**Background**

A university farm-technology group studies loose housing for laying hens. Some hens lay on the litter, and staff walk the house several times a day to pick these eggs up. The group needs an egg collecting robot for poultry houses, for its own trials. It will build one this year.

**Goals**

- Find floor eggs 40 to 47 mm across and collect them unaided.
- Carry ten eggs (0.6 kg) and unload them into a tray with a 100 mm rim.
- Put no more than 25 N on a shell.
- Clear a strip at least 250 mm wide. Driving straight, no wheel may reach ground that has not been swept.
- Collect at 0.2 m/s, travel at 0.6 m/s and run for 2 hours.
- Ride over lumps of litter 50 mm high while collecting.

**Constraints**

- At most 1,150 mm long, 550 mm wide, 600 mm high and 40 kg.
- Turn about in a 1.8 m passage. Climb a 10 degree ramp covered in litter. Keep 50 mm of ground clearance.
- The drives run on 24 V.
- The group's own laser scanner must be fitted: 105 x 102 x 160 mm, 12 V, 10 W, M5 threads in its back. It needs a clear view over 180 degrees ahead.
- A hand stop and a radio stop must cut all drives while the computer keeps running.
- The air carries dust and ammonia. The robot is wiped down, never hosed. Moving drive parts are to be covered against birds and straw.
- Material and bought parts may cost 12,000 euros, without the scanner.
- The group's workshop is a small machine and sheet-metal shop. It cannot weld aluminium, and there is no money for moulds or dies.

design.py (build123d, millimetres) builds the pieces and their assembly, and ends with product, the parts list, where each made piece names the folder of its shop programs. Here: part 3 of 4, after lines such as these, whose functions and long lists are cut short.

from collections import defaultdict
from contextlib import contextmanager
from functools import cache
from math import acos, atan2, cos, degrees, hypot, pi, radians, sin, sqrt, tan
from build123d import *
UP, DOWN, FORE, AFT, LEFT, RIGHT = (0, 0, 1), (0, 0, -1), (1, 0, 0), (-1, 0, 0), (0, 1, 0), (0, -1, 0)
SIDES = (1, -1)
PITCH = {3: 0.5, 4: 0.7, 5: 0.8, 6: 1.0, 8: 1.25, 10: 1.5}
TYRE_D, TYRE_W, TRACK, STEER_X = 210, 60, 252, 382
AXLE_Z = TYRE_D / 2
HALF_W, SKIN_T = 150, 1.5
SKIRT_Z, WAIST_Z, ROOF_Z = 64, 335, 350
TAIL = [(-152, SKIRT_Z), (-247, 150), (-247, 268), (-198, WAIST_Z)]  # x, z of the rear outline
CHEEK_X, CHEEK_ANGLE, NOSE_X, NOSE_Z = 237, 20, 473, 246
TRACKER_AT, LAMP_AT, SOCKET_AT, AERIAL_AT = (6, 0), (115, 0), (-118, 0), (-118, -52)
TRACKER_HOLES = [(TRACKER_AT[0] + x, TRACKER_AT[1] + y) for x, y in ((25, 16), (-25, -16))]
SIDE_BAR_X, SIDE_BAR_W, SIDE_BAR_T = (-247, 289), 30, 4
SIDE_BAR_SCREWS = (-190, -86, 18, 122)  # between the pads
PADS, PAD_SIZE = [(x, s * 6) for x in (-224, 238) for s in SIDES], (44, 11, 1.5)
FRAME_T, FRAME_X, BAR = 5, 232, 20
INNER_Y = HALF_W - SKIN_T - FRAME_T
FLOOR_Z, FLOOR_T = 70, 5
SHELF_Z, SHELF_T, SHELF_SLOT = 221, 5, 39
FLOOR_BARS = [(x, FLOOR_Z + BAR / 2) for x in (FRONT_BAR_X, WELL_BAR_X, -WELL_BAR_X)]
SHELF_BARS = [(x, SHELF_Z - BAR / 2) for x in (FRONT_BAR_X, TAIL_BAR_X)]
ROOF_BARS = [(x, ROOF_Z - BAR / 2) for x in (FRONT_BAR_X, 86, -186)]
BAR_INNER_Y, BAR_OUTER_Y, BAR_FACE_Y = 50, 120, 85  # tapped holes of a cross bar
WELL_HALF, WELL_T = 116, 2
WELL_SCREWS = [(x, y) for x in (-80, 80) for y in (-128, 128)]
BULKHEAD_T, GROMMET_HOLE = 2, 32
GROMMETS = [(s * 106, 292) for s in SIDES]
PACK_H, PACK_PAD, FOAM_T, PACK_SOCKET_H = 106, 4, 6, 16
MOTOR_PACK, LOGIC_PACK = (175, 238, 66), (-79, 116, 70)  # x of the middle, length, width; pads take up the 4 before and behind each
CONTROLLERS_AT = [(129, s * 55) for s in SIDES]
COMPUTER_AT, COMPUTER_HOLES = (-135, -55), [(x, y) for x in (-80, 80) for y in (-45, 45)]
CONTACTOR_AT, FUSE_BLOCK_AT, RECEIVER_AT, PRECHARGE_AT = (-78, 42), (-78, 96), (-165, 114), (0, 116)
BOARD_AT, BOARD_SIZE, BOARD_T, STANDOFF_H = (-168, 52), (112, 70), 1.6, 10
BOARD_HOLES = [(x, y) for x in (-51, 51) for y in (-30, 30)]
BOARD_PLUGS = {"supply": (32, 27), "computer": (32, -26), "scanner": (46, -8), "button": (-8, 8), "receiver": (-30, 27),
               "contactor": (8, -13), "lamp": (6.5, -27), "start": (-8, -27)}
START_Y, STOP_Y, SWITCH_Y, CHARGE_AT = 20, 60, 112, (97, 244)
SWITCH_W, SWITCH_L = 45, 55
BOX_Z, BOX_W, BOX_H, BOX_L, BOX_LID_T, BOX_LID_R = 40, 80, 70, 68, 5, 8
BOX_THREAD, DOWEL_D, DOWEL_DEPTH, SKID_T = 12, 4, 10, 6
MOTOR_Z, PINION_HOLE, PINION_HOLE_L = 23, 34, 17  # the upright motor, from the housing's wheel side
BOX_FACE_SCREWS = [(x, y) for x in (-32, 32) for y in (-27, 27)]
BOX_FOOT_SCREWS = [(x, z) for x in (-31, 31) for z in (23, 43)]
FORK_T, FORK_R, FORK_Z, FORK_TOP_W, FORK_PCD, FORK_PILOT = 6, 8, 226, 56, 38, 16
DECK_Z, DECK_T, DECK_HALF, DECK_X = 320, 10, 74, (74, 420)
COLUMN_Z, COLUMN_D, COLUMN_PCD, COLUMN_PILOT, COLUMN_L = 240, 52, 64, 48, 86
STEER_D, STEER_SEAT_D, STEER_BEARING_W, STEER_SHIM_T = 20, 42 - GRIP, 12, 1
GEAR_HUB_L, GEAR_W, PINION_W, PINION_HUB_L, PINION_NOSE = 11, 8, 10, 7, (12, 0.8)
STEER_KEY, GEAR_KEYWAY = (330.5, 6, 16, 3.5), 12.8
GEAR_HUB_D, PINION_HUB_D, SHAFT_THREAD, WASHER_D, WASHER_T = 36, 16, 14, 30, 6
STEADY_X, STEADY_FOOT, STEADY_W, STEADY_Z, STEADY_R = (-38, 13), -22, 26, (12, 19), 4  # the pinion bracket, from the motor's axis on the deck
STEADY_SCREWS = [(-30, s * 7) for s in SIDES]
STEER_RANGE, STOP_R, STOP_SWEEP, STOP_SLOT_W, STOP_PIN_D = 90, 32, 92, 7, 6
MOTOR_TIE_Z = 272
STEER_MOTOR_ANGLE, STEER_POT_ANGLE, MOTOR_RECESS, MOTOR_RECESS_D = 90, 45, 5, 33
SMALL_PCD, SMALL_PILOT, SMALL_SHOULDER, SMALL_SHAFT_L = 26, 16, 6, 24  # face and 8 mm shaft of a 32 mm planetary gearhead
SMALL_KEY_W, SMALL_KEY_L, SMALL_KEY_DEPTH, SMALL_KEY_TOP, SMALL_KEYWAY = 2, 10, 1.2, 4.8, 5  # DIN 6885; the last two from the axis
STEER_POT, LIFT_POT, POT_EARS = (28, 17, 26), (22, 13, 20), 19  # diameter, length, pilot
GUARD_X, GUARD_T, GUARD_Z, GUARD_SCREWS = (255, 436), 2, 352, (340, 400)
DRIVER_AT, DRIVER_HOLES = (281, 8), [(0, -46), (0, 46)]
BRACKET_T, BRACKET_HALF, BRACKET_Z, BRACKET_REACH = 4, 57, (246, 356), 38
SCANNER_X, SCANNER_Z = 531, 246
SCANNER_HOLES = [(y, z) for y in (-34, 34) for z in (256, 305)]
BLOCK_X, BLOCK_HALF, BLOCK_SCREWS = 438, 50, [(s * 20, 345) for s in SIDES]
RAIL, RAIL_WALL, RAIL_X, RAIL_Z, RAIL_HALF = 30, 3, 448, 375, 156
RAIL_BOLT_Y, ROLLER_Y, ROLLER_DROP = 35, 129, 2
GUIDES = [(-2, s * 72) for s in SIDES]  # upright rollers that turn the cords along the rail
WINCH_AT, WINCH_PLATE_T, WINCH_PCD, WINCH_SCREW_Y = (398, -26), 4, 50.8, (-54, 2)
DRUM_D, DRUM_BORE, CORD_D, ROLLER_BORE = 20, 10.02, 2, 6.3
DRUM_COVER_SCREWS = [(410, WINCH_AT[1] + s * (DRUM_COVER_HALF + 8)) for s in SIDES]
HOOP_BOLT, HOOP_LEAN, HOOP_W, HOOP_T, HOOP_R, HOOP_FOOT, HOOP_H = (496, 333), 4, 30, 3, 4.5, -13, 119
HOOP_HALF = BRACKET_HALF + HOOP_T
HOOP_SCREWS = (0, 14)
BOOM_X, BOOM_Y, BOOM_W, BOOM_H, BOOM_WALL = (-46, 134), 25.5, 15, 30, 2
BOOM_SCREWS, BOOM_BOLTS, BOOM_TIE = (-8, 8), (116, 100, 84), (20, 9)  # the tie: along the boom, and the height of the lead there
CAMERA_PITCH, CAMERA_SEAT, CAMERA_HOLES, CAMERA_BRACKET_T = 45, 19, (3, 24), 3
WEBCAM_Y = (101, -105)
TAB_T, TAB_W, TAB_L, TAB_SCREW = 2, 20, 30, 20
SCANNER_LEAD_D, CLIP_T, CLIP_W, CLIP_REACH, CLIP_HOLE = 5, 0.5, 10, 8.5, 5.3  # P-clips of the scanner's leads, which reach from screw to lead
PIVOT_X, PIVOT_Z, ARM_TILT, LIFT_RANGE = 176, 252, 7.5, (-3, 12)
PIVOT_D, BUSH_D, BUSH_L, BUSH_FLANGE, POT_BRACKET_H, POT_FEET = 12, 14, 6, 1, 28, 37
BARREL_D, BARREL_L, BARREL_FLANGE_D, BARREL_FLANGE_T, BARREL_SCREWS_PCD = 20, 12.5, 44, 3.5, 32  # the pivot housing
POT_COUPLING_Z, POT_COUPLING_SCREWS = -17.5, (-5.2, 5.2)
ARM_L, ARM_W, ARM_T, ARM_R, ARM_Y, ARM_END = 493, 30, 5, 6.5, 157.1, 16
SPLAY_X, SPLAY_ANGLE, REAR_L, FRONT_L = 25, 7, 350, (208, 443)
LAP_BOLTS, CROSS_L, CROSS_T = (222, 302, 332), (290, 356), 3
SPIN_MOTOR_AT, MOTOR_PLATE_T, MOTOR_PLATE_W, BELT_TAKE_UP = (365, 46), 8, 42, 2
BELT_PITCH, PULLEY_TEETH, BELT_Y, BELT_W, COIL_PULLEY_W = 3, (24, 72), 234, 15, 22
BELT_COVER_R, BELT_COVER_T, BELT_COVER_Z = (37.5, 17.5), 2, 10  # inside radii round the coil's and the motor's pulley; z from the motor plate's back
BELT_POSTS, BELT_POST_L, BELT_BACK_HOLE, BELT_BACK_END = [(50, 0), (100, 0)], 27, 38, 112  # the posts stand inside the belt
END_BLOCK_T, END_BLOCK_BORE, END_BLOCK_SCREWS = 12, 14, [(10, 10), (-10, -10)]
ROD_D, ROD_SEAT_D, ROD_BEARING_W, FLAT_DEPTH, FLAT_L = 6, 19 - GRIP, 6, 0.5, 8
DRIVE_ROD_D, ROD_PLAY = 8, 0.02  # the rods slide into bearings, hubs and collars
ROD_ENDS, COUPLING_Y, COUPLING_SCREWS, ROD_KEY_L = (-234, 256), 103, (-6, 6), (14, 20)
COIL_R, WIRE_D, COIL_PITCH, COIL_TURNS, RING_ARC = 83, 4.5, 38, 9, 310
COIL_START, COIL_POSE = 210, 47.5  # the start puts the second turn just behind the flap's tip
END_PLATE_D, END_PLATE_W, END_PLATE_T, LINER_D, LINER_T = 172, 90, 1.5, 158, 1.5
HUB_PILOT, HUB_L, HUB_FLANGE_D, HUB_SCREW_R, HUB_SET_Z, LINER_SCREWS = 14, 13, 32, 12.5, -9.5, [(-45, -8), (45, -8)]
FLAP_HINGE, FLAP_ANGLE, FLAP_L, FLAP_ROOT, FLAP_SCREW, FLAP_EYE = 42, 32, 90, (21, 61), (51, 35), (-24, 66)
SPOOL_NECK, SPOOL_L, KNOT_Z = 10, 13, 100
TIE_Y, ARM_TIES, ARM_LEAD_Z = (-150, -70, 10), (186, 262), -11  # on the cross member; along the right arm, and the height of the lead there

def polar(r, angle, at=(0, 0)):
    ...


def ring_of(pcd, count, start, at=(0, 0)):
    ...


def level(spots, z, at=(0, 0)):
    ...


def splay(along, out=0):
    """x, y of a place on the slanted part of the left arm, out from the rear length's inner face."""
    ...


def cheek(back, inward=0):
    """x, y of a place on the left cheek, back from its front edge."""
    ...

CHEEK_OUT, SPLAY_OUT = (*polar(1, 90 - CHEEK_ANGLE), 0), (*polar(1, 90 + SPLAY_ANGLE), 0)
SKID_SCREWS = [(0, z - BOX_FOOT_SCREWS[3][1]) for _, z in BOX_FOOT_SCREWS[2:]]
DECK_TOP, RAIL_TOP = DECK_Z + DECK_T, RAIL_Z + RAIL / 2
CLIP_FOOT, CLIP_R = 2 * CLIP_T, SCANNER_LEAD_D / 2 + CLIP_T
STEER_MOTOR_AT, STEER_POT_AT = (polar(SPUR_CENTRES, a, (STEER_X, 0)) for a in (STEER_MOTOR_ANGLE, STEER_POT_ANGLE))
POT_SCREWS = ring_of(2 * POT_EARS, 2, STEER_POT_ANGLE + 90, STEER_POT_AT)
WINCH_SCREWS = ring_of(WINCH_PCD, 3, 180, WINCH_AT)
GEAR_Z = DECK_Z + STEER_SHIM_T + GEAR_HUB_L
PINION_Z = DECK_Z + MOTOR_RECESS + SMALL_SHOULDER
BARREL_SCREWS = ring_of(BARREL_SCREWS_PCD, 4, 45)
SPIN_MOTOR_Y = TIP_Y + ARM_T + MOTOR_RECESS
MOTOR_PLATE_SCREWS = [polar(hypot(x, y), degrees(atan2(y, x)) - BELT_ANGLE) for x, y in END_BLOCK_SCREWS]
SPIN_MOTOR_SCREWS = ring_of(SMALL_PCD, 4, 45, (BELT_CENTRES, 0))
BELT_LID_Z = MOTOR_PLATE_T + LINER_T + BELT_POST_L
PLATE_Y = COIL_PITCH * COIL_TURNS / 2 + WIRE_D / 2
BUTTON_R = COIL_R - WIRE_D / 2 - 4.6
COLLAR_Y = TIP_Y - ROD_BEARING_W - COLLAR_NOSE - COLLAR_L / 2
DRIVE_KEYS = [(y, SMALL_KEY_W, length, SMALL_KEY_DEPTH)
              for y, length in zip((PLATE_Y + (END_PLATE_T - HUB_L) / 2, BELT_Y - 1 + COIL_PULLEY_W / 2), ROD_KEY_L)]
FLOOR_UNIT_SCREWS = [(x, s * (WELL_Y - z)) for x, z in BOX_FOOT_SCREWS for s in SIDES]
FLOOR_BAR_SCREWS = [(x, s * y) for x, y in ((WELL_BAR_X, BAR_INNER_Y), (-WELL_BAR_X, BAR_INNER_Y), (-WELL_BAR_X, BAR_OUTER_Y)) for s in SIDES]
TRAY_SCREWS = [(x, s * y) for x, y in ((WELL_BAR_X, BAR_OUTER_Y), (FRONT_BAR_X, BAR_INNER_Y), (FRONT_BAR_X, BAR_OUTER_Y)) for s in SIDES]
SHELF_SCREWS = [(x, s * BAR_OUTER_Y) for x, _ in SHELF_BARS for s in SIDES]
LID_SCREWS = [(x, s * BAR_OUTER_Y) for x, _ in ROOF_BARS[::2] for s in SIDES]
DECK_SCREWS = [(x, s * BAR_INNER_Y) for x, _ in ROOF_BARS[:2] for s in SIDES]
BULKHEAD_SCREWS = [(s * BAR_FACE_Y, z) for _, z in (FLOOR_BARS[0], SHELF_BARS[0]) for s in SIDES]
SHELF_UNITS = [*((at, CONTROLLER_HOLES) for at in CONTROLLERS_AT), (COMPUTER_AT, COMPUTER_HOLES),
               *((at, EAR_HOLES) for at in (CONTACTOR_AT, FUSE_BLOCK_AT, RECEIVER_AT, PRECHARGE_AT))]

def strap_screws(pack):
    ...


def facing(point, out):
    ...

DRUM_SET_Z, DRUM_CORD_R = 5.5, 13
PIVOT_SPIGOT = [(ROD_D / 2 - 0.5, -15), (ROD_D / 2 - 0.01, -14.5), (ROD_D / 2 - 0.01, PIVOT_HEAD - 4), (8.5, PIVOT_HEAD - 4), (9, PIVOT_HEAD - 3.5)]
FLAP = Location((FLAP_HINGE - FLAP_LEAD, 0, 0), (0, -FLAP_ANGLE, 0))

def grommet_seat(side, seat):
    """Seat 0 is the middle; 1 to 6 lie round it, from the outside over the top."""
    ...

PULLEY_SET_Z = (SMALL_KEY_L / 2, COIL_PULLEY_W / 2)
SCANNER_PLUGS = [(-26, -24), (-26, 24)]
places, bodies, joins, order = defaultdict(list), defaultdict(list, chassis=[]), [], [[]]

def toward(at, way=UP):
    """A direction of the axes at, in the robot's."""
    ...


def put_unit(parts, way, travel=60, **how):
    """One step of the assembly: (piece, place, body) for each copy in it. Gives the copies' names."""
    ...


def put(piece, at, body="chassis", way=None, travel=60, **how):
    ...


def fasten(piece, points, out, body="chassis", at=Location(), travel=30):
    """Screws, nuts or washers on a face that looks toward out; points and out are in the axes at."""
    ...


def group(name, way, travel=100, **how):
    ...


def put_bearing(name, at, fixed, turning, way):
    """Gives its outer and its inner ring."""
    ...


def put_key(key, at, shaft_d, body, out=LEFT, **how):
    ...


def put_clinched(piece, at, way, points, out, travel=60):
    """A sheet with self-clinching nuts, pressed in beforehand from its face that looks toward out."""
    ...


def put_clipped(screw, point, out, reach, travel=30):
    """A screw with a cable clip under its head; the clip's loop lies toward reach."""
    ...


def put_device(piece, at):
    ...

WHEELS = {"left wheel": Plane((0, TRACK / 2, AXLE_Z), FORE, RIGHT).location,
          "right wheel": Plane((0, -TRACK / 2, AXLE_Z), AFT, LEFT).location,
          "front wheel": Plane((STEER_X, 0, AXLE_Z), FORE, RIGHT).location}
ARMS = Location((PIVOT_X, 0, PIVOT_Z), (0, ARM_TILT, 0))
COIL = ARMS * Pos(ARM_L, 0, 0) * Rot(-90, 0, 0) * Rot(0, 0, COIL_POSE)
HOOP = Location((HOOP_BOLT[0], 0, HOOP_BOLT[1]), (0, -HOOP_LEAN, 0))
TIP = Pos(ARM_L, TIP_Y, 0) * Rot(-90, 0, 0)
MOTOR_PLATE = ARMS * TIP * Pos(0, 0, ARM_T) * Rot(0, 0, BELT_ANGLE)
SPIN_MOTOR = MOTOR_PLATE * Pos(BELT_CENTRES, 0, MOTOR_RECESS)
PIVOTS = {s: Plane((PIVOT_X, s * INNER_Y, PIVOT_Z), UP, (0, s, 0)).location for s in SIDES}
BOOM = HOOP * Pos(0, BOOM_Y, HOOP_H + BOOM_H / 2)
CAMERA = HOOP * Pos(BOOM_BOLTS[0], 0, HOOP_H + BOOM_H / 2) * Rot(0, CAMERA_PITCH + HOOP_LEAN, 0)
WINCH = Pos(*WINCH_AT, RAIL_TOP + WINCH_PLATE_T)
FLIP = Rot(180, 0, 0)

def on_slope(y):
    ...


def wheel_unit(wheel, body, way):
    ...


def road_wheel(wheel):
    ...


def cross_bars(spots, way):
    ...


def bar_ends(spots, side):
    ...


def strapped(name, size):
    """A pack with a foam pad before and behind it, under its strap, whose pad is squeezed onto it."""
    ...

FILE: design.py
def packs():
    """Both go in last but the panels: the motor pack from below on its tray, the logic pack through the tail."""
    sill = FLOOR_Z - FLOOR_T
    with group("pack tray", DOWN, 130):
        put("Pack tray", Pos(0, 0, sill))
        strapped("Motor pack", MOTOR_PACK)
        fasten("Button screw M4x10", level(strap_screws(MOTOR_PACK), sill), DOWN)
    fasten("Button screw M5x16", level(TRAY_SCREWS, sill), DOWN)
    with group("logic pack", None, path=[[0, 0, 22], [-104, 0, 0], [0, 0, -20], [-120, 0, 0]]):
        strapped("Logic pack", LOGIC_PACK)
    fasten("Button screw M4x10", level(strap_screws(LOGIC_PACK), sill), DOWN)


def rear_body():
    sill = FLOOR_Z - FLOOR_T
    put("Floor", Pos(0, 0, sill))
    cross_bars(FLOOR_BARS[1:], UP)
    fasten("Button screw M5x16", [(x, y, sill) for x, y in FLOOR_BAR_SCREWS if x > 0], DOWN)
    for wheel in ("left wheel", "right wheel"):
        wheel_unit(wheel, "chassis", UP)
        nuts = [(x, SHELF_Z - WELL_T - AXLE_Z, TRACK / 2 - y) for x, y in WELL_SCREWS if y > 0]
        put_clinched("Wheel well", WHEELS[wheel], toward(WHEELS[wheel], DOWN), nuts, RIGHT, 120)
        fasten("Button screw M5x10", level(BOX_FACE_SCREWS, BOX_Z - WELL_T), DOWN, at=WHEELS[wheel])
    fasten("Button screw M5x16", level(FLOOR_UNIT_SCREWS, sill), DOWN)
    top = SHELF_Z + SHELF_T
    with group("electronics", UP, 120):
        plate = put("Electronics plate", Pos(0, 0, SHELF_Z))
        for post in put_unit([("Standoff", Pos(*p), "chassis") for p in level(BOARD_HOLES, SHELF_Z, BOARD_AT)], DOWN):
            joins.append([post, plate, "press"])
        cross_bars(SHELF_BARS, DOWN)
        fasten("Button screw M5x16", level(SHELF_SCREWS, top), UP)
        names = ("Motor controller", "Motor controller", "Computer", "Contactor", "Fuse block", "Stop receiver", "Precharge unit")
        for name, (at, spots) in zip(names, SHELF_UNITS):
            put(name, Pos(*at, top))
            fasten("Washer M4", level(spots, top + 3, at), UP)
            fasten("Button screw M4x8", level(spots, top + 3.8, at), UP)
        put("Power board", Pos(*BOARD_AT, SHELF_Z + STANDOFF_H))
        fasten("Button screw M3x6", level(BOARD_HOLES, SHELF_Z + STANDOFF_H + BOARD_T, BOARD_AT), UP)
    fasten("Button screw M4x10", level(WELL_SCREWS, top), UP)


def side_frames():
    for side, name in zip(SIDES, ("Left frame", "Right frame")):
        out, inward, pivot = (0, side, 0), (0, -side, 0), PIVOTS[side]
        with group(name, out):
            put(name, Pos(0, side * INNER_Y, 0))
            housing = put("Pivot housing", pivot, way=inward)
            fasten("Sunk screw M4x8", level(BARREL_SCREWS, -BARREL_FLANGE_T), DOWN, at=pivot)
            joins.append([put("Pivot bush", pivot * Pos(0, 0, -BARREL_FLANGE_T), way=inward), housing, "press"])
            joins.append([put("Pivot bush", pivot * Pos(0, 0, BARREL_L) * FLIP, way=out), housing, "press"])
            put("Pivot shaft", pivot, "arms", inward)
            if side > 0:
                seat = Plane((PIVOT_X, INNER_Y, PIVOT_Z), FORE, RIGHT).location
                with group("lift potentiometer", RIGHT):
                    put("Pot bracket", seat)
                    put_unit([("Lift potentiometer", seat * Pos(0, 0, POT_BRACKET_H) * FLIP, "chassis"),
                              ("Lift potentiometer shaft", pivot * Pos(0, 0, -POT_BRACKET_H), "arms")], RIGHT)
                    fasten("Button screw M4x10", [(s * POT_EARS, 0, POT_BRACKET_H + 3) for s in SIDES], UP, at=seat)
                    fasten("Lock nut M4", [(s * POT_EARS, 0, POT_BRACKET_H - 1.5) for s in SIDES], DOWN, at=seat)
                    put("Pot coupling", pivot * Pos(0, 0, POT_COUPLING_Z), "arms")
                    grub(pivot * Pos(0, 0, POT_COUPLING_Z + POT_COUPLING_SCREWS[0]), "arms", size=3, length=4)
                fasten("Button screw M4x6", [(s * POT_FEET, 0, 1.5) for s in SIDES], UP, at=seat)
        if side > 0:
            cross_bars(FLOOR_BARS[:1], FORE)
        bar_ends(FLOOR_BARS + SHELF_BARS, side)


def grub(at, body, seat=ROD_D / 2 - FLAT_DEPTH, size=4, length=5):
    """A set screw whose tip bears on a flat or key, seat from the axis."""
    fasten(f"Set screw M{size}x{length}", [(seat + length, 0, 0)], FORE, body, at, 15 if seat < SMALL_KEY_TOP else 35)


def nose():
    axis = Pos(STEER_X, 0, 0)
    with group("nose", UP, 350):
        deck = put("Deck", Pos(0, 0, DECK_Z))
        joins.append([put("Dowel 6x18", Pos(STEER_X - STOP_R, 0, DECK_Z)), deck, "press"])
        cross_bars(ROOF_BARS[:2], UP)
        fasten("Cap screw M5x25", level(DECK_SCREWS, DECK_Z), DOWN)
        with group("steering column", DOWN):
            column = put("Steering housing", axis * Pos(0, 0, COLUMN_Z))
            joins.append([put_bearing("6004", axis * Pos(0, 0, COLUMN_Z), "chassis", "fork", DOWN)[0], column, "press"])
            put("Steering spacer", axis * Pos(0, 0, COLUMN_Z + STEER_BEARING_W), "fork", travel=90)
            joins.append([put_bearing("6004", axis * Pos(0, 0, DECK_Z - STEER_BEARING_W), "chassis", "fork", UP)[0], column, "press"])
        fasten("Sunk screw M5x20", level(ring_of(COLUMN_PCD, 4, 45), DECK_TOP), UP, at=axis)
        motor = Pos(*STEER_MOTOR_AT, DECK_Z + MOTOR_RECESS)
        put_unit([("Small gearmotor", motor, "chassis"), ("Small gearmotor shaft", motor, "steering pinion")], DOWN)
        fasten("Sunk screw M3x10", level(ring_of(SMALL_PCD, 4, 45), DECK_T - MOTOR_RECESS), UP, at=motor)
        put("Steering pinion", Pos(*STEER_MOTOR_AT, PINION_Z), "steering pinion")
        with group("steering potentiometer", DOWN):
            pot, mesh = Pos(*STEER_POT_AT, DECK_Z), Rot(0, 0, STEER_POT_ANGLE - 30)
            put_unit([("Steering potentiometer", pot * Rot(0, 0, STEER_POT_ANGLE + 90), "chassis"), ("Steering potentiometer shaft", pot * mesh, "pot pinion")], DOWN)
            pinion = Pos(*STEER_POT_AT, PINION_Z + PINION_W) * mesh * FLIP
            put("Pot pinion", pinion, "pot pinion", UP)
            grub(pinion * Pos(0, 0, PINION_W + PINION_HUB_L / 2), "pot pinion")
        fasten("Button screw M4x10", level(POT_SCREWS, DECK_Z - 3), DOWN)
        with group("fork", DOWN, 150):
            put("Fork", axis, "fork")
            put("Steering shaft", axis * Rot(0, 0, -90), "fork")
            fasten("Button screw M6x16", level(ring_of(FORK_PCD, 4, 45), FORK_Z - FORK_T), DOWN, "fork", axis)
            front = WHEELS["front wheel"]
            wheel_unit("front wheel", "fork", RIGHT)
            fasten("Sunk screw M5x16", level(BOX_FACE_SCREWS, BOX_Z - FORK_T), DOWN, "fork", front)
            skid = Pos(STEER_X + BOX_FOOT_SCREWS[3][0], -BOX_Z - BOX_FOOT_SCREWS[3][1], AXLE_Z - BOX_H / 2) * FLIP
            put("Skid", skid, "fork")
            fasten("Button screw M5x16", level(SKID_SCREWS, SKID_T), UP, "fork", skid)
            road_wheel("front wheel")
            tie = put("Motor tie", axis * Pos(0, -BOX_Z - MOTOR_Z, MOTOR_TIE_Z) * Rot(0, 0, 189), "fork", in_place="tied")
            joins.append([tie, "Drive gearmotor-3", "tie"])
        put("Steering shim", axis * Pos(0, 0, DECK_Z), "fork")
        put_key(STEER_KEY, axis, STEER_D, "fork", FORE, path=[[5, 0, 0], [0, 0, 40]])
        put("Steering gear", axis * Pos(0, 0, GEAR_Z), "fork")
        put("End washer", axis * Pos(0, 0, GEAR_Z + GEAR_W), "fork")
        put("Sunk screw M6x16", axis * Pos(0, 0, GEAR_Z + GEAR_W + WASHER_T), "fork")
        with group("pinion bracket", UP):  # its bearing centres it on the shaft; then its screws are tightened
            bracket = put("Pinion bracket", Pos(*STEER_MOTOR_AT, DECK_TOP))
            outer, inner = put_bearing("698", Pos(*STEER_MOTOR_AT, DECK_TOP + STEADY_Z[0]), "chassis", "steering pinion", DOWN)
            joins.extend([[outer, bracket, "press"], [inner, "Small gearmotor shaft-1", "glue"]])
        fasten("Button screw M4x20", level(STEADY_SCREWS, DECK_Z, STEER_MOTOR_AT), DOWN)
        nuts = level(DRIVER_HOLES, GUARD_Z - GUARD_T, DRIVER_AT) + level(DRUM_COVER_SCREWS, GUARD_Z - GUARD_T)
        put_clinched("Gear guard", Location(), UP, nuts, DOWN)
        for s in SIDES:
            for x in GUARD_SCREWS:
                put_clipped("Clip screw, thread lock", (x, s * (DECK_HALF + GUARD_T), DECK_Z + DECK_T / 2), (0, s, 0), DOWN)
        put("Collector controller", Pos(*DRIVER_AT, GUARD_Z))
        fasten("Button screw M4x8", level(DRIVER_HOLES, GUARD_Z + 3, DRIVER_AT), UP)
        put("Drum cover", Location())
        fasten("Button screw M4x6", level(DRUM_COVER_SCREWS, GUARD_Z + SKIN_T), UP)


def bulkhead():
    with group("bulkhead", FORE):
        wall = put("Bulkhead", Pos(FRAME_X, 0, 0))
        for name, (y, z) in zip(("Left grommet", "Right grommet"), GROMMETS):
            joins.append([put(name, Plane((FRAME_X, y, z), LEFT, FORE).location, travel=30), wall, "snap"])
    fasten("Button screw M5x10", [(FRAME_X + BULKHEAD_T, y, z) for y, z in BULKHEAD_SCREWS], FORE)


def sensor_head():
    scanner = Pos(SCANNER_X, 0, SCANNER_Z)
    with group("scanner", FORE, 150):
        put("Scanner bracket", Location())
        put("Head block", Pos(0, 0, DECK_TOP), way=AFT)
        fasten("Sunk screw M4x16", [(NOSE_X + BRACKET_T, y, z) for y, z in BLOCK_SCREWS], FORE)
        put_unit([(f"Scanner {part}", scanner, "chassis") for part in ("base", "housing", "hood")], FORE, 100)
        fasten("Button screw M5x12", [(NOSE_X, y, z) for y, z in SCANNER_HOLES[1::2]], AFT)
        for s in SIDES:
            tab = Pos(0, 0, SCANNER_HOLES[0][1]) * Rot(90 - 90 * s, 0, 0)
            put_clinched("Cheek tab", tab, AFT, [(*cheek(TAB_SCREW, SKIN_T + TAB_T), 0)], tuple(-Vector(CHEEK_OUT)))
        for (y, z), outward in zip(SCANNER_HOLES[::2], (RIGHT, LEFT)):
            put_clipped("Button screw M5x16", (NOSE_X - TAB_T, y, z), AFT, outward, 20)
    fasten("M12 plug", level(SCANNER_PLUGS, -8), DOWN, at=scanner, travel=15)
    rail = Pos(RAIL_X, 0, RAIL_Z)
    with group("rail", UP):
        tube = put("Sensor rail", rail)
        for nut in fasten("Rivet nut M5", [(0, y, RAIL / 2 - 9) for y in WINCH_SCREW_Y], UP, at=rail):
            joins.append([nut, tube, "crimp"])  # drawn without the bulge that setting it raises
        for s, guide in zip(SIDES, GUIDES):
            for name, roller in (("guide", rail * Pos(*guide, 0)), ("end", rail * Pos(0, s * ROLLER_Y, -ROLLER_DROP) * Rot(0, 90, 0))):
                with group(f"{name} roller {s}", (0, s, 0), 110):
                    put("Roller sleeve", roller * Pos(0, 0, RAIL_WALL - RAIL / 2))
                    put("Cord roller", roller)
                fasten("Button screw M4x35", [(0, 0, RAIL / 2)], UP, at=roller, travel=50)
                fasten("Lock nut M4", [(0, 0, -RAIL / 2)], DOWN, at=roller)
    fasten("Cap screw M6x45", [(0, s * RAIL_BOLT_Y, RAIL_WALL - RAIL / 2) for s in SIDES], UP, at=rail, travel=80)
    with group("winch", UP):
        put("Winch plate", Pos(0, 0, RAIL_TOP))
        put_unit([("Winch gearmotor", WINCH, "chassis"), ("Winch gearmotor shaft", WINCH * FLIP, "winch drum")], UP)
        fasten("Button screw M6x12", level(WINCH_SCREWS, RAIL_TOP), DOWN)
        put("Winch drum", WINCH * Pos(0, 0, -38), "winch drum", DOWN)
        fasten("Set screw M5x6", [(10, 0, DRUM_SET_Z - 38)], FORE, "winch drum", WINCH)
    fasten("Button screw M5x12", [(RAIL_X, y, RAIL_TOP + WINCH_PLATE_T) for y in WINCH_SCREW_Y], UP)
    for name, y in zip(("Square webcam", "Wide webcam"), WEBCAM_Y):
        joins.append([put(name, rail * Pos(0, y, 0), way=FORE), tube, "clamp"])  # by its own sprung clip, which is drawn rigid
    with group("camera mast", UP, 150):
        put("Hoop", HOOP)
        boom = put("Camera boom", BOOM)
        fasten("Cap screw M4x12", [(x, BOOM_Y, HOOP_H + BOOM_WALL) for x in BOOM_SCREWS], UP, at=HOOP, travel=50)
        fasten("Lock nut M4", [(x, BOOM_Y, HOOP_H - HOOP_T) for x in BOOM_SCREWS], DOWN, at=HOOP)
        put("Boom spacer", CAMERA * facing((0, BOOM_Y - BOOM_W / 2 + BOOM_WALL, 0), LEFT), way=toward(HOOP, FORE))
        with group("camera", RIGHT):
            put("Camera bracket", CAMERA)
            seat = CAMERA * Pos(0, 0, CAMERA_SEAT)
            put_unit([("Camera", seat, "chassis"), ("Camera plug", seat, "chassis")], toward(seat))
            put("Lens", seat * facing((35, 0, 14.5), FORE))
            fasten("Button screw M3x6", [(x, 0, -3) for x in CAMERA_HOLES], DOWN, at=seat)
        fasten("Button screw M4x25", [(0, BOOM_Y + BOOM_W / 2, 0)], LEFT, at=CAMERA)
        fasten("Lock nut M4", [(0, BOOM_Y - BOOM_W / 2 - 3, 0)], RIGHT, at=CAMERA)
    for s in SIDES:
        fasten("Washer M4", [(0, s * HOOP_HALF, h) for h in HOOP_SCREWS], (0, s, 0), at=HOOP)
        fasten("Button screw M4x8", [(0, s * (HOOP_HALF + 0.8), h) for h in HOOP_SCREWS], (0, s, 0), at=HOOP)
    joins.append([put("Boom tie", BOOM * Pos(BOOM_TIE[0], BOOM_W / 2, 0) * Rot(0, 0, 90), in_place="tied"), boom, "tie"])


def covers():
    sill = FLOOR_Z - FLOOR_T - SKIN_T
    with group("rear panel", AFT, 150):
        put("Rear panel", Location())
        put_device("Stop button", on_slope(STOP_Y))
        put_device("Start button", on_slope(START_Y))
        put_device("Charge socket", facing((TAIL[1][0], *CHARGE_AT), AFT))
        put("Main switch", on_slope(SWITCH_Y), way=toward(on_slope(SWITCH_Y), DOWN))
        put("Panel nut", on_slope(SWITCH_Y))
    fasten("Button screw M5x16", [(x, y, sill) for x, y in FLOOR_BAR_SCREWS if x < 0], DOWN)
    fasten("Button screw M5x10", [(TAIL[1][0], s * BAR_FACE_Y, SHELF_BARS[1][1]) for s in SIDES], AFT)
    for s, name in zip(SIDES, ("Left cover", "Right cover")):
        out = (0, s, 0)
        put(name, Location(), way=out)
        fasten("Button screw M4x6", [(cheek(TAB_SCREW)[0], s * cheek(TAB_SCREW)[1], SCANNER_HOLES[0][1])], (CHEEK_OUT[0], s * CHEEK_OUT[1], 0))
        at = Plane((0, s * HALF_W, PIVOT_Z), FORE, out).location
        bar = put("Side bar", at)
        fasten("Sunk screw M4x12", [(x, 0, SIDE_BAR_T) for x in SIDE_BAR_SCREWS], UP, at=at)
        for x, y in PADS:
            joins.append([put("Bar pad", at * Pos(x, y, SIDE_BAR_T)), bar, "glue"])
    road_wheel("left wheel")
    road_wheel("right wheel")


def end_block(at, side):
    tip, out = at * TIP, (0, side, 0)
    with group(f"end block {side}", (0, 1, 0)):
        seat = put("End block", tip, "arms")
        outer, inner = put_bearing("698" if side > 0 else "626", tip * Pos(0, 0, -ROD_BEARING_W), "arms", "coil", out)
        joins.append([outer, seat, "press"])
        joins.append([inner, "Drive rod-1" if side > 0 else "Centre rod-1", "glue"])  # a bearing retainer that lets go again, against creep


def arm(side):
    """The right arm is the left one turned over."""
    at = ARMS if side > 0 else ARMS * FLIP
    inward = [-v for v in toward(at, SPLAY_OUT)]
    with group(f"arm {side}", (0, side, 0), 80):
        put("Front arm", at, "arms")
        put("Rear arm", at, "arms", inward)
        put("Cord spool", at * facing((*splay(LAP_BOLTS[0]), 0), tuple(-Vector(SPLAY_OUT))), "arms")
        lap_bolt(at, LAP_BOLTS[0], SPOOL_L, 30)
    fasten("Washer M8", [(0, ARM_Y + ARM_T, 0)], LEFT, "arms", at)
    fasten("Lock nut M8", [(0, ARM_Y + ARM_T + 1.6, 0)], LEFT, "arms", at)
    return at


def lap_bolt(at, along, inside=CROSS_T, length=20):
    fasten(f"Button screw M5x{length}", [(*splay(along, 2 * ARM_T), 0)], SPLAY_OUT, "arms", at, 40)
    fasten("Lock nut M5", [(*splay(along, -inside), 0)], tuple(-Vector(SPLAY_OUT)), "arms", at, 20)


def spin_drive():
    """The rod lines up the end block's bearing and the plate's; then the two screws are tightened."""
    with group("spin drive", LEFT, 140):
        plate = put("Spin motor plate", MOTOR_PLATE, "arms")
        outer, inner = put_bearing("698", MOTOR_PLATE, "arms", "coil", RIGHT)
        joins.extend([[outer, plate, "press"], [inner, "Drive rod-1", "glue"]])
        put_unit([("Small gearmotor", SPIN_MOTOR, "arms"), ("Small gearmotor shaft", SPIN_MOTOR, "motor pulley")], RIGHT)
        fasten("Hex bolt M3x8", level(SPIN_MOTOR_SCREWS, MOTOR_PLATE_T), UP, "arms", MOTOR_PLATE)  # a spanner reaches them from the side, with the belt on
    fasten("Button screw M4x25", level(MOTOR_PLATE_SCREWS, MOTOR_PLATE_T), UP, "arms", MOTOR_PLATE)
    put("Belt back", MOTOR_PLATE * Pos(0, 0, MOTOR_PLATE_T), "arms")
    put_key(DRIVE_KEYS[1], COIL, DRIVE_ROD_D, "coil", FORE)
    seats = (SPIN_MOTOR * Pos(0, 0, SMALL_SHOULDER), COIL * Pos(0, 0, BELT_Y - 1))
    for name, body, at, z in zip(("Motor pulley", "Coil pulley"), ("motor pulley", "coil"), seats, PULLEY_SET_Z):
        put(name, at, body)
        grub(at * Pos(0, 0, z), body, SMALL_KEY_TOP, length=4)
    put("Belt", SPIN_MOTOR * Pos(0, 0, BELT_Y - SPIN_MOTOR_Y) * Rot(0, 0, 180), "arms", in_place="wound")
    fasten("Cover spacer", level(BELT_POSTS, MOTOR_PLATE_T + LINER_T), UP, "arms", MOTOR_PLATE, 60)
    put("Belt cover", MOTOR_PLATE, "arms")
    fasten("Button screw M4x35", level(BELT_POSTS, BELT_LID_Z + BELT_COVER_T), UP, "arms", MOTOR_PLATE, 50)


def coil_end(side, plate, liner, centre, screws):
    at = (COIL if side > 0 else COIL * FLIP) * Pos(0, 0, PLATE_Y)
    turned_at = at if side > 0 else at * Rot(0, 0, 90)
    with group(plate, toward(at), 80):
        put(plate, turned_at, "coil")
        put(centre, at, "coil", toward(at, DOWN))
        fasten("Button screw M3x5", [(0, s * HUB_SCREW_R, END_PLATE_T) for s in SIDES], UP, "coil", at)
        put(liner, turned_at, "coil", toward(at, DOWN))
        fasten("Button screw M3x8", level(screws, -LINER_T), DOWN, "coil", turned_at)  # round heads toward the eggs
        fasten("Lock nut M3", level(screws, END_PLATE_T), UP, "coil", turned_at)
    for s in SIDES:
        seat = turned_at * Pos(s * BUTTON_R, 0, 0)
        put("Wire button", seat, "coil", path=[toward(seat, (0, 0, -WIRE_D - 0.2)), toward(seat, (s * 40, 0, 0))])
        put("Button screw M4x8", seat * Pos(0, 0, END_PLATE_T), "coil")
    return at

def collector():
    right = arm(-1)
    end_block(right, -1)
    fasten("Button screw M4x16", level(END_BLOCK_SCREWS, ARM_T), UP, "arms", right * TIP)
    member = put("Cross member", ARMS, "arms", LEFT, 40)
    for along in LAP_BOLTS[1:]:
        lap_bolt(right, along)
    with group("coil", LEFT, 60):
        put("Coil", COIL * Rot(0, 0, COIL_START), "coil")
        ends = [coil_end(-1, "Unloading end plate", "Unloading flap", "Coil hub", [*LINER_SCREWS, FLAP_SCREW]),
                coil_end(1, "Drive end plate", "End liner", "Drive hub", LINER_SCREWS)]
        put("Centre rod", COIL, "coil", RIGHT, 300)
        gap = COIL_START + 180 - 360 * ((COUPLING_Y + 13) / COIL_PITCH + COIL_TURNS / 2)
        put("Rod coupling", COIL * Pos(0, 0, COUPLING_Y), "coil", path=[[0, 13, 0], toward(COIL, (*polar(120, gap), 0))])
        with group("drive rod", LEFT, 100):
            put("Drive rod", COIL, "coil")
            put_key(DRIVE_KEYS[0], COIL, DRIVE_ROD_D, "coil", FORE)
        grub(ends[0] * Pos(0, 0, HUB_SET_Z), "coil")
        grub(ends[1] * Pos(0, 0, HUB_SET_Z), "coil", SMALL_KEY_TOP, length=4)
        for at, z, d, name in zip(ends, COUPLING_SCREWS, (ROD_D, DRIVE_ROD_D), ("Rod collar", "Drive collar")):
            grub(COIL * Pos(0, 0, COUPLING_Y + z), "coil", d / 2 - FLAT_DEPTH)
            put(name, at * Pos(0, 0, COLLAR_Y - PLATE_Y), "coil", travel=80)
            grub(at * Pos(0, 0, COLLAR_Y - PLATE_Y), "coil", d / 2 - FLAT_DEPTH)
    end_block(ARMS, 1)
    arm(1)
    for along in LAP_BOLTS[1:]:
        lap_bolt(ARMS, along)
    spin_drive()
    grub(PIVOTS[1] * Pos(0, 0, POT_COUPLING_Z + POT_COUPLING_SCREWS[1]), "arms", PIVOT_SPIGOT[1][0], 3, 4)  # with the potentiometer at its zero
    for y in TIE_Y:
        joins.append([put("Cable tie", ARMS * Pos(splay(CROSS_L[1])[0], y, 0), "arms", in_place="tied"), member, "tie"])
    for name, along, t, on in zip(("Rear arm tie", "Arm tie"), ARM_TIES, (ARM_T, 2 * ARM_T), ("Rear arm-1", "Front arm-1")):
        joins.append([put(name, right * Pos(*splay(along, t), 0) * Rot(0, 0, 90 + SPLAY_ANGLE), "arms", in_place="tied"), on, "tie"])


def lid():
    top = ROOF_Z + SKIN_T
    with group("lid", UP):
        put("Lid", Pos(0, 0, ROOF_Z))
        put("Tracker", Pos(*TRACKER_AT, top))
        fasten("Button screw M3x6", level(TRACKER_HOLES, ROOF_Z), DOWN)
        for name, at in (("Status lamp", LAMP_AT), ("Lid socket", SOCKET_AT), ("Aerial", AERIAL_AT)):
            put_device(name, Pos(*at, top))
    fasten("Button screw M5x10", level(LID_SCREWS, top), UP)


def assemble():
    rear_body()
    side_frames()
    bulkhead()
    nose()
    cross_bars(ROOF_BARS[2:], UP)
    for side in SIDES:
        bar_ends(ROOF_BARS, side)
    sensor_head()
    packs()
    covers()
    collector()
    lid()


# ---------------------------------------------------------------- cables

def laid(d, *corners, body="chassis", at=Location(), bend=4):
    """A run from corner to corner, bent to so many diameters."""
    spots = [Vector(*(at * Pos(*c)).position) for c in corners]
    ways = [(b - a).normalized() for a, b in zip(spots, spots[1:])]
    run = [(spots[0], ways[0])]
    for p, u, v in zip(spots[1:], ways, ways[1:]):
        lead = bend * d * tan(radians(u.get_angle(v)) / 2)
        run += [(p - u * lead, u), (p + v * lead, v)] if lead > 0.5 else []
    return [(body, p, u) for p, u in run + [(spots[-1], ways[-1])]]


def hung(*stations, body="chassis", at=Location()):
    """A free arch or loop through (point, direction) stations."""
    return [(body, (at * Pos(*p)).position, Vector(toward(at, u)).normalized()) for p, u in stations]


def cable(d, run, finish="black rubber"):
    return {"d": d, "finish": finish, "through": [[body, [round(v, 2) for v in p], [round(v, 4) for v in u]] for body, p, u in run]}


def wire(d, *corners, finish="black rubber"):
    return cable(d, laid(d, *corners), finish)


def above(point, z):
    return point[0], point[1], z


def bridge(start, z, *way):
    """Up from one terminal, along x, y corners at the height z, down on another."""
    return start, above(start, z), *[above(p, z) for p in way], way[-1]


def gland(side, seat):
    """Two corners on the way through a seat of a grommet."""
    y, z = grommet_seat(side, seat)
    return [(FRAME_X + x, side * GROMMETS[0][0] + y, GROMMETS[0][1] + z) for x in (-17, 20)]


def inside_slope(y):
    """The terminal of a rear panel button."""
    return tuple((on_slope(y) * Pos(0, 0, -34)).position)


def switch_terminal(across, depth, z, face=-1):
    """A terminal on the main switch's upper or lower face, and the corner that its lead reaches at the height z."""
    at = (on_slope(SWITCH_Y) * Pos(across, face * SWITCH_W / 2, -depth)).position
    way = Vector(toward(on_slope(SWITCH_Y), (0, face, 0)))
    return tuple(at), tuple(at + way * ((z - at.Z) / way.Z))


def lift_cord(s):
    """From the drum round two rollers and down; a round turn on the spool, and back up to a rolling hitch, which slides to level the arms."""
    leaves, z, bears, reach = {1: (-23, 379, -9, 6.4), -1: (241, 375, 28, 7.3)}[s]
    over, drop, r = RAIL_Z - ROLLER_DROP + 6.1, ROLLER_Y + 3.4, (SPOOL_NECK + CORD_D) / 2 + 0.1
    guide = polar(reach, bears, (RAIL_X + GUIDES[0][0], s * GUIDES[0][1]))
    run = laid(CORD_D, (*polar((DRUM_D + CORD_D) / 2, leaves, WINCH_AT), z), (*guide, RAIL_Z), (RAIL_X, s * (ROLLER_Y - 2.2), over),
               (RAIL_X, s * drop + s, over), (RAIL_X - 4, s * (drop + 8), over - 22), bend=3.1)
    spot = lambda along, inward, z: Vector(splay(LAP_BOLTS[0] + along, -inward)[0], s * splay(LAP_BOLTS[0] + along, -inward)[1], z)
    turn = [(spot(r * cos(a), 3.2 + 0.38 * a, -r * sin(a)), spot(-sin(a), 0, -cos(a)) - spot(0, 0, 0)) for a in (k * pi / 2 for k in range(7))]
    knot = spot(8, 33, KNOT_Z)
    up = Plane(knot, FORE, (0, -0.28 * s, 1))
    hitch = [(up.from_local_coords((*polar(2.3, 180 + 90 * k), 0.6 * k - 4)), up.from_local_coords((*polar(1, 270 + 90 * k), 0.16)) - knot) for k in range(13)]
    below = [(knot + up.z_dir * 8, -up.z_dir), (knot - up.z_dir * 8, -up.z_dir), (spot(r, 7, 18), -up.z_dir), *turn, (spot(-r, 10, 18), up.z_dir),
             (knot - up.z_dir * 12 + (-3, 0, 0), up.z_dir), *hitch]
    return cable(CORD_D, [("winch drum", *run[0][1:])] + run[1:] + hung(*((tuple(p), tuple(u)) for p, u in below), body="arms", at=ARMS), "#c9c2b0 cord")


def harness():
    shelf, red, grey = SHELF_Z + SHELF_T, "#b02018 rubber", "grey rubber"
    rear = lambda y: (CONTROLLERS_AT[0][0] - 63, y, shelf + 22)
    front = lambda y: (CONTROLLERS_AT[0][0] + 57, y, shelf + 22)
    port = lambda y, row=0: (COMPUTER_AT[0] + 65 - 12 * row, y, shelf + 43)
    on_contactor = lambda x, y, z: (CONTACTOR_AT[0] + x, CONTACTOR_AT[1] + y, shelf + z)
    stud = lambda s, y=0: on_contactor(s * 10, y, 40)
    precharge = lambda x: (PRECHARGE_AT[0] + x, PRECHARGE_AT[1] + 2, shelf + 20)
    receiver = lambda y: (RECEIVER_AT[0] + 16, RECEIVER_AT[1] + y, shelf + 20)
    fuse = lambda s, y=0: (FUSE_BLOCK_AT[0] + s * 16, FUSE_BLOCK_AT[1] + y, shelf + 22)
    driver = lambda x, y: (DRIVER_AT[0] + x, DRIVER_AT[1] + y, GUARD_Z + 15)
    socket = lambda pack, y: (pack[0] - 24, y, FLOOR_Z + PACK_H + PACK_SOCKET_H)
    slack = lambda y: (socket(MOTOR_PACK, y), above(socket(MOTOR_PACK, y), 213), (108, y, 213), (108, y, 100), (62, y, 100), (62, y, 197))  # lets the tray drop
    ahead = lambda side, seat, x: (x, *gland(side, seat)[0][1:])
    plug = {name: (BOARD_AT[0] + x, BOARD_AT[1] + y, SHELF_Z + STANDOFF_H + BOARD_T) for name, (x, y) in BOARD_PLUGS.items()}
    under_lid = lambda at, depth: (*at, ROOF_Z + SKIN_T - depth)
    inlet = lambda y: (TAIL[1][0] + 26, CHARGE_AT[0] + y, CHARGE_AT[1])
    on_arm = lambda along, inward, z: (splay(along, -inward)[0], -splay(along, -inward)[1], z)
    on_motor = lambda r, angle, z: (*polar(-r, angle, (STEER_X, -BOX_Z - MOTOR_Z)), z)
    motor_y, lid_top, behind_member = TRACK / 2 - BOX_Z - MOTOR_Z, ROOF_Z + SKIN_T, splay(CROSS_L[1])[0] - CROSS_T - 2.6

    supply = [
        wire(5, *slack(-14), (-14, -14, 197), (-14, -14, 322), (-122, 126, 322), *switch_terminal(14, 46, 322)[::-1], finish=red),
        wire(5, *switch_terminal(0, 46, 312), (-135, SWITCH_Y, 312), above(stud(1), 312), stud(1), finish=red),
        wire(5, *slack(14), (-27, 14, 197), (-27, 14, 330), above(fuse(-1, 15), 330), fuse(-1, 15)),
        wire(5, *bridge(stud(-1, 3), 288, fuse(-1, -10)), finish=red),
        wire(4, *bridge(fuse(1, 4), 268, rear(97)), finish=red),
        wire(4, *bridge(fuse(1, -3), 274, rear(89))),
        wire(4, *bridge(fuse(1, -10), 282, (-36, 60), (-36, 0), (30, -12), rear(-13)), finish=red),
        wire(4, *bridge(fuse(1, -17), 275, (-40, 52), (-34, -21), rear(-21))),
        wire(5, fuse(1, 14), above(fuse(1, 14), 292), ahead(1, 0, 150), ahead(1, 0, 300), (300, 106, 367), driver(19, 40)),
        wire(4, socket(LOGIC_PACK, 12), above(socket(LOGIC_PACK, 12), 212), (8, 30, 212), (8, 30, 338), (-100, 122, 338), *switch_terminal(7, 30, 338)[::-1]),
        wire(4, *switch_terminal(-7, 30, 322), above(plug["supply"], 322), plug["supply"]),
        wire(4, *bridge(plug["computer"], 288, port(-4, 1))),
    ]
    charge = [
        wire(5, *switch_terminal(-14, 46, 304), above(fuse(-1, 2), 304), fuse(-1, 2), finish=red),
        wire(5, inlet(-5), (FUSE_BLOCK_AT[0] - 22, *inlet(-5)[1:])),
        wire(4, inlet(5), *switch_terminal(inlet(5)[1] - SWITCH_Y, 45, CHARGE_AT[1], 1)[::-1]),
    ]
    stop_chain = [
        wire(3, inside_slope(STOP_Y), above(plug["button"], 267.5), plug["button"]),
        wire(3, inside_slope(START_Y), above(plug["start"], 267.5), plug["start"]),
        wire(3, *bridge(plug["receiver"], 260, (-186, 66), (-150, 66), receiver(-6))),
        wire(4, *bridge(plug["contactor"], 298, (-100, 62), (-52, 62), precharge(-5))),
        wire(4, precharge(-15), above(precharge(-15), 266), on_contactor(21, 10, 28)),
        wire(4, *bridge(precharge(5), 304, stud(-1, -3)), finish=red),
        wire(4, precharge(15), above(precharge(15), 263), (-24, 88, 263), (-36, 50, 263), on_contactor(18, 1, 37), finish=red),
        wire(3, plug["lamp"], above(plug["lamp"], 308), (-60, 22, 308), (*LAMP_AT, 308), under_lid(LAMP_AT, 18)),
        wire(3, under_lid((AERIAL_AT[0] + 6, AERIAL_AT[1]), 16), (AERIAL_AT[0] + 6, AERIAL_AT[1], 314), (-165, 30, 314), (-140, 60, 283), above(receiver(6), 283), receiver(6)),
    ]
    signals = [
        wire(3, *bridge(port(-4), 286, (-30, 26), rear(26)), finish=grey),
        wire(3, *bridge(port(-34), 284, rear(-34)), finish=grey),
        wire(3, port(-14), above(port(-14), 300), (-34, 38, 300), (90, 38, 300), ahead(1, 3, 215), ahead(1, 3, 272), (272, 101.5, 367), driver(-9, 40)),
        wire(3, (PIVOT_X, INNER_Y - 36, PIVOT_Z + LIFT_POT[0] / 2), (PIVOT_X, INNER_Y - 36, 278), (200, 110, 284), *gland(1, 6), (286, 124, 284), (286, 120, 367), driver(5, 40)),
        wire(3, front(78), above(front(78), 292), *gland(1, 4), (320, 90, 280), (397, 79, 280), (*STEER_POT_AT, 280), (*STEER_POT_AT, DECK_Z - 17), finish=grey),
        wire(3, under_lid(SOCKET_AT, 18), (*SOCKET_AT, 318), (-195, -8, 318), (-195, -26, 290), above(port(-30, 1), 290), port(-30, 1)),
        wire(3, under_lid(AERIAL_AT, 16), (*AERIAL_AT, 318), (-195, -52, 318), (-195, -70, 290), above(port(-66, 1), 290), port(-66, 1)),  # the lid's leads lie in loops, so that it lifts off
        cable(4, hung(((TRACKER_AT[0] - 43, 0, lid_top + 13), AFT), ((-66, 0, lid_top + 38), (-0.35, 0, 1)), ((-94, 0, lid_top + 64), AFT), ((*SOCKET_AT, lid_top + 38), DOWN))),
    ]
    motors = [
        *(wire(5, (26, s * motor_y, 287), above(rear(s * motor_y), 287), rear(s * motor_y)) for s in SIDES),
        *(wire(4, (26, s * 72, 301), above(rear(s * 72), 301), rear(s * 72), finish=grey) for s in SIDES),
        wire(4, front(92), above(front(92), 284), *gland(1, 5), (320, STEER_MOTOR_AT[1], 222), (STEER_X - 16, STEER_MOTOR_AT[1], 222)),
        wire(4, (WINCH_AT[0] - 126, 4, 411), (238, 4, 411), (238, 4, 367), driver(-25, -4)),
        # The front wheel's two leads hang in loops of 235 between grommet and tie. Full left lock asks for 215; at each angle they clear the tyre by 20.
        cable(5, laid(5, front(-92), above(front(-92), 284), *gland(-1, 5)) + hung(((274, -101, 262), (0.15, 0.05, -1)), ((314, -86, 186), (1, 0.4, 0)))
              + hung((on_motor(22.7, 0, MOTOR_TIE_Z - 6), UP), (on_motor(22.7, 0, 283), UP), body="fork")),
        cable(4, laid(4, front(-78), above(front(-78), 292), *gland(-1, 4)) + hung(((282, -110, 266), (0.15, 0.05, -1)), ((320, -95, 190), (1, 0.4, 0)))
              + hung((on_motor(22.2, 20, MOTOR_TIE_Z - 6), UP), (on_motor(22.2, 20, 291), UP), body="fork"), grey),
        cable(4, laid(4, driver(25, -24), (345, -16, 367), (385, -60, 360))
              + hung(((384, -100, 347), (-0.5, -1, -0.3)), ((352, -140, 305), (-0.2, -0.4, -1)))
              + laid(4, on_arm(152, 9, 16), on_arm(172, 2.6, ARM_LEAD_Z), on_arm(198, 2.6, ARM_LEAD_Z), on_arm(LAP_BOLTS[0], 4, -18), on_arm(248, 2.6, ARM_LEAD_Z),
                     on_arm(270, 2.6, ARM_LEAD_Z), on_arm(288, 5.6, ARM_LEAD_Z), (behind_member, -193, ARM_LEAD_Z), (behind_member, -166, 0), (behind_member, 50, 0),
                     (SPIN_MOTOR_AT[0], 82, SPIN_MOTOR_AT[1]), (SPIN_MOTOR_AT[0], SPIN_MOTOR_Y - 116, SPIN_MOTOR_AT[1]), body="arms", at=ARMS)),
    ]

    def to_scanner(s):
        """Through two clips on the gear guard, straight between them, and one on the cheek tab."""
        tip = (SCANNER_X + SCANNER_PLUGS[0][0], s * SCANNER_PLUGS[1][1], SCANNER_Z - 40)
        on_guard = lambda x: (x, s * (DECK_HALF + GUARD_T + CLIP_R), DECK_Z + DECK_T / 2 - CLIP_REACH)
        on_tab = (NOSE_X - TAB_T - CLIP_R, s * (SCANNER_HOLES[2][0] + CLIP_REACH))
        return (ahead(s, 1, 200), ahead(s, 1, 298), on_guard(GUARD_SCREWS[0] - 18), on_guard(GUARD_SCREWS[1] + 16), (467, s * 57, 312),
                above(on_tab, 275), above(on_tab, 182), above(tip, 182), tip)

    eye = CAMERA * Pos(-46, 0, CAMERA_SEAT + 14.5)
    sensors = [
        wire(SCANNER_LEAD_D, plug["scanner"], above(plug["scanner"], 256), (-110, 132, 280), (120, 124, 292), *to_scanner(1)),
        wire(SCANNER_LEAD_D, port(-110), above(port(-110), 292), *to_scanner(-1), finish="#1f7f9c rubber"),
        cable(4, laid(4, port(-97), above(port(-97), 292), (150, -106, 292), ahead(-1, 0, 270), (270, -84, 345))
              + hung(((284, -48, 410), (0.5, 0.3, 1)), ((345, -34, 440), (1, 0.15, 0.15)))
              + hung(((BOOM_TIE[0], -BOOM_W / 2 - 2.6, BOOM_TIE[1]), FORE), at=BOOM) + hung(((553, 5, 520), (0.8, -0.2, 1)), (eye.position, toward(eye, FORE)))),
        cable(3, laid(3, port(-104, 1), above(port(-104, 1), 300), ahead(-1, 2, 150), ahead(-1, 2, 290), (305, -112, 345))
              + hung(((385, -107, 396), FORE), ((RAIL_X - 12, WEBCAM_Y[1], RAIL_TOP + 1.5), FORE))),
        cable(3, laid(3, port(-24), above(port(-24), 312), (30, -24, 312), (100, 40, 312), (170, 108, 300), ahead(1, 2, 215), ahead(1, 2, 262), (262, 122, 345))
              + hung(((360, 108, 420), FORE), ((RAIL_X - 12, WEBCAM_Y[0], RAIL_TOP + 13), FORE))),
    ]

    plate = COIL * FLIP * Pos(0, 0, PLATE_Y) * Rot(0, 0, 90)
    eyelet = (FLAP * Pos(*FLAP_EYE, 0)).position
    tie = laid(2, (FLAP_SCREW[0] - 3, FLAP_SCREW[1], END_PLATE_T + 1.1), (33, 38, END_PLATE_T + 1.1), tuple(eyelet), body="coil", at=plate)  # keeps the flap from folding in
    return [cable(2, tie, "red cord")] + supply + charge + stop_chain + signals + motors + sensors + [lift_cord(s) for s in SIDES]


# ---------------------------------------------------------------- what each piece is

RED, BLACK, GREY = "#d8391b paint", "black plastic", "#8d939a plastic"
AL, SHEET, STAINLESS = "aluminium 6061-T6", "aluminium 5052-H32", "stainless steel 304"
MADE = {  # material, finish: pieces
    (SHEET, RED): ["Left cover", "Right cover", "Lid", "Rear panel", "Bulkhead", "Drum cover"],
    (SHEET, "aluminium"): ["Wheel well", "Motor pack strap", "Logic pack strap", "Gear guard", "Scanner bracket", "Cheek tab",
                           "Winch plate", "Hoop", "Camera bracket", "Pot bracket", "Rear arm", "Front arm", "Cross member"],
    (AL, "aluminium"): ["Left frame", "Right frame", "Floor", "Cross bar", "Side bar", "Wheel housing", "Housing cover", "Motor flange", "Steering housing",
                        "Pack tray", "Electronics plate", "Steering spacer",
                        "End washer", "Deck", "Head block", "Winch drum", "End block", "Spin motor plate", "Pinion bracket", "Pivot housing", "Cord spool"],
    ("aluminium 6063-T6", "aluminium"): ["Sensor rail", "Camera boom"],
    ("aluminium 7075-T6", "aluminium"): ["Steering gear"],
    ("steel C45", "zinc steel"): ["Axle", "Steering shaft", "Steering pinion", "Pot pinion"],
    ("mild steel S235", "zinc steel"): ["Fork"],
    ("stainless steel 303", "stainless steel"): ["Pivot shaft", "Centre rod", "Drive rod", "Rod coupling", "Rod collar", "Drive collar", "Coil hub",
                                                 "Drive hub", "Wire button"],
    ("stainless spring steel 301", "stainless steel"): ["Coil"],
    (STAINLESS, "stainless steel"): ["Drive end plate", "Unloading end plate"],
    ("PP", "#b4bcc6 plastic"): ["End liner", "Unloading flap", "Belt back", "Belt cover"],
    ("acetal (POM)", "white plastic"): ["Cord roller", "Skid"],
    ("rubber EPDM", "black rubber"): ["Bar pad"],
    ("foam", "black foam"): ["Pack pad"],
    ("FR4", "green"): ["Power board"],
}


def threads(size, points, out, depth, male=False, pitch=None):
    return [{"male": male, "d": size, "pitch": pitch or PITCH[size], "from": list(p), "to": list(Vector(p) - Vector(out) * depth)} for p in points]


def bought(name, finish, grams, threads=(), **more):
    return {"bought": name, "finish": finish, "grams": grams, **({"threads": threads} if threads else {}), **more}
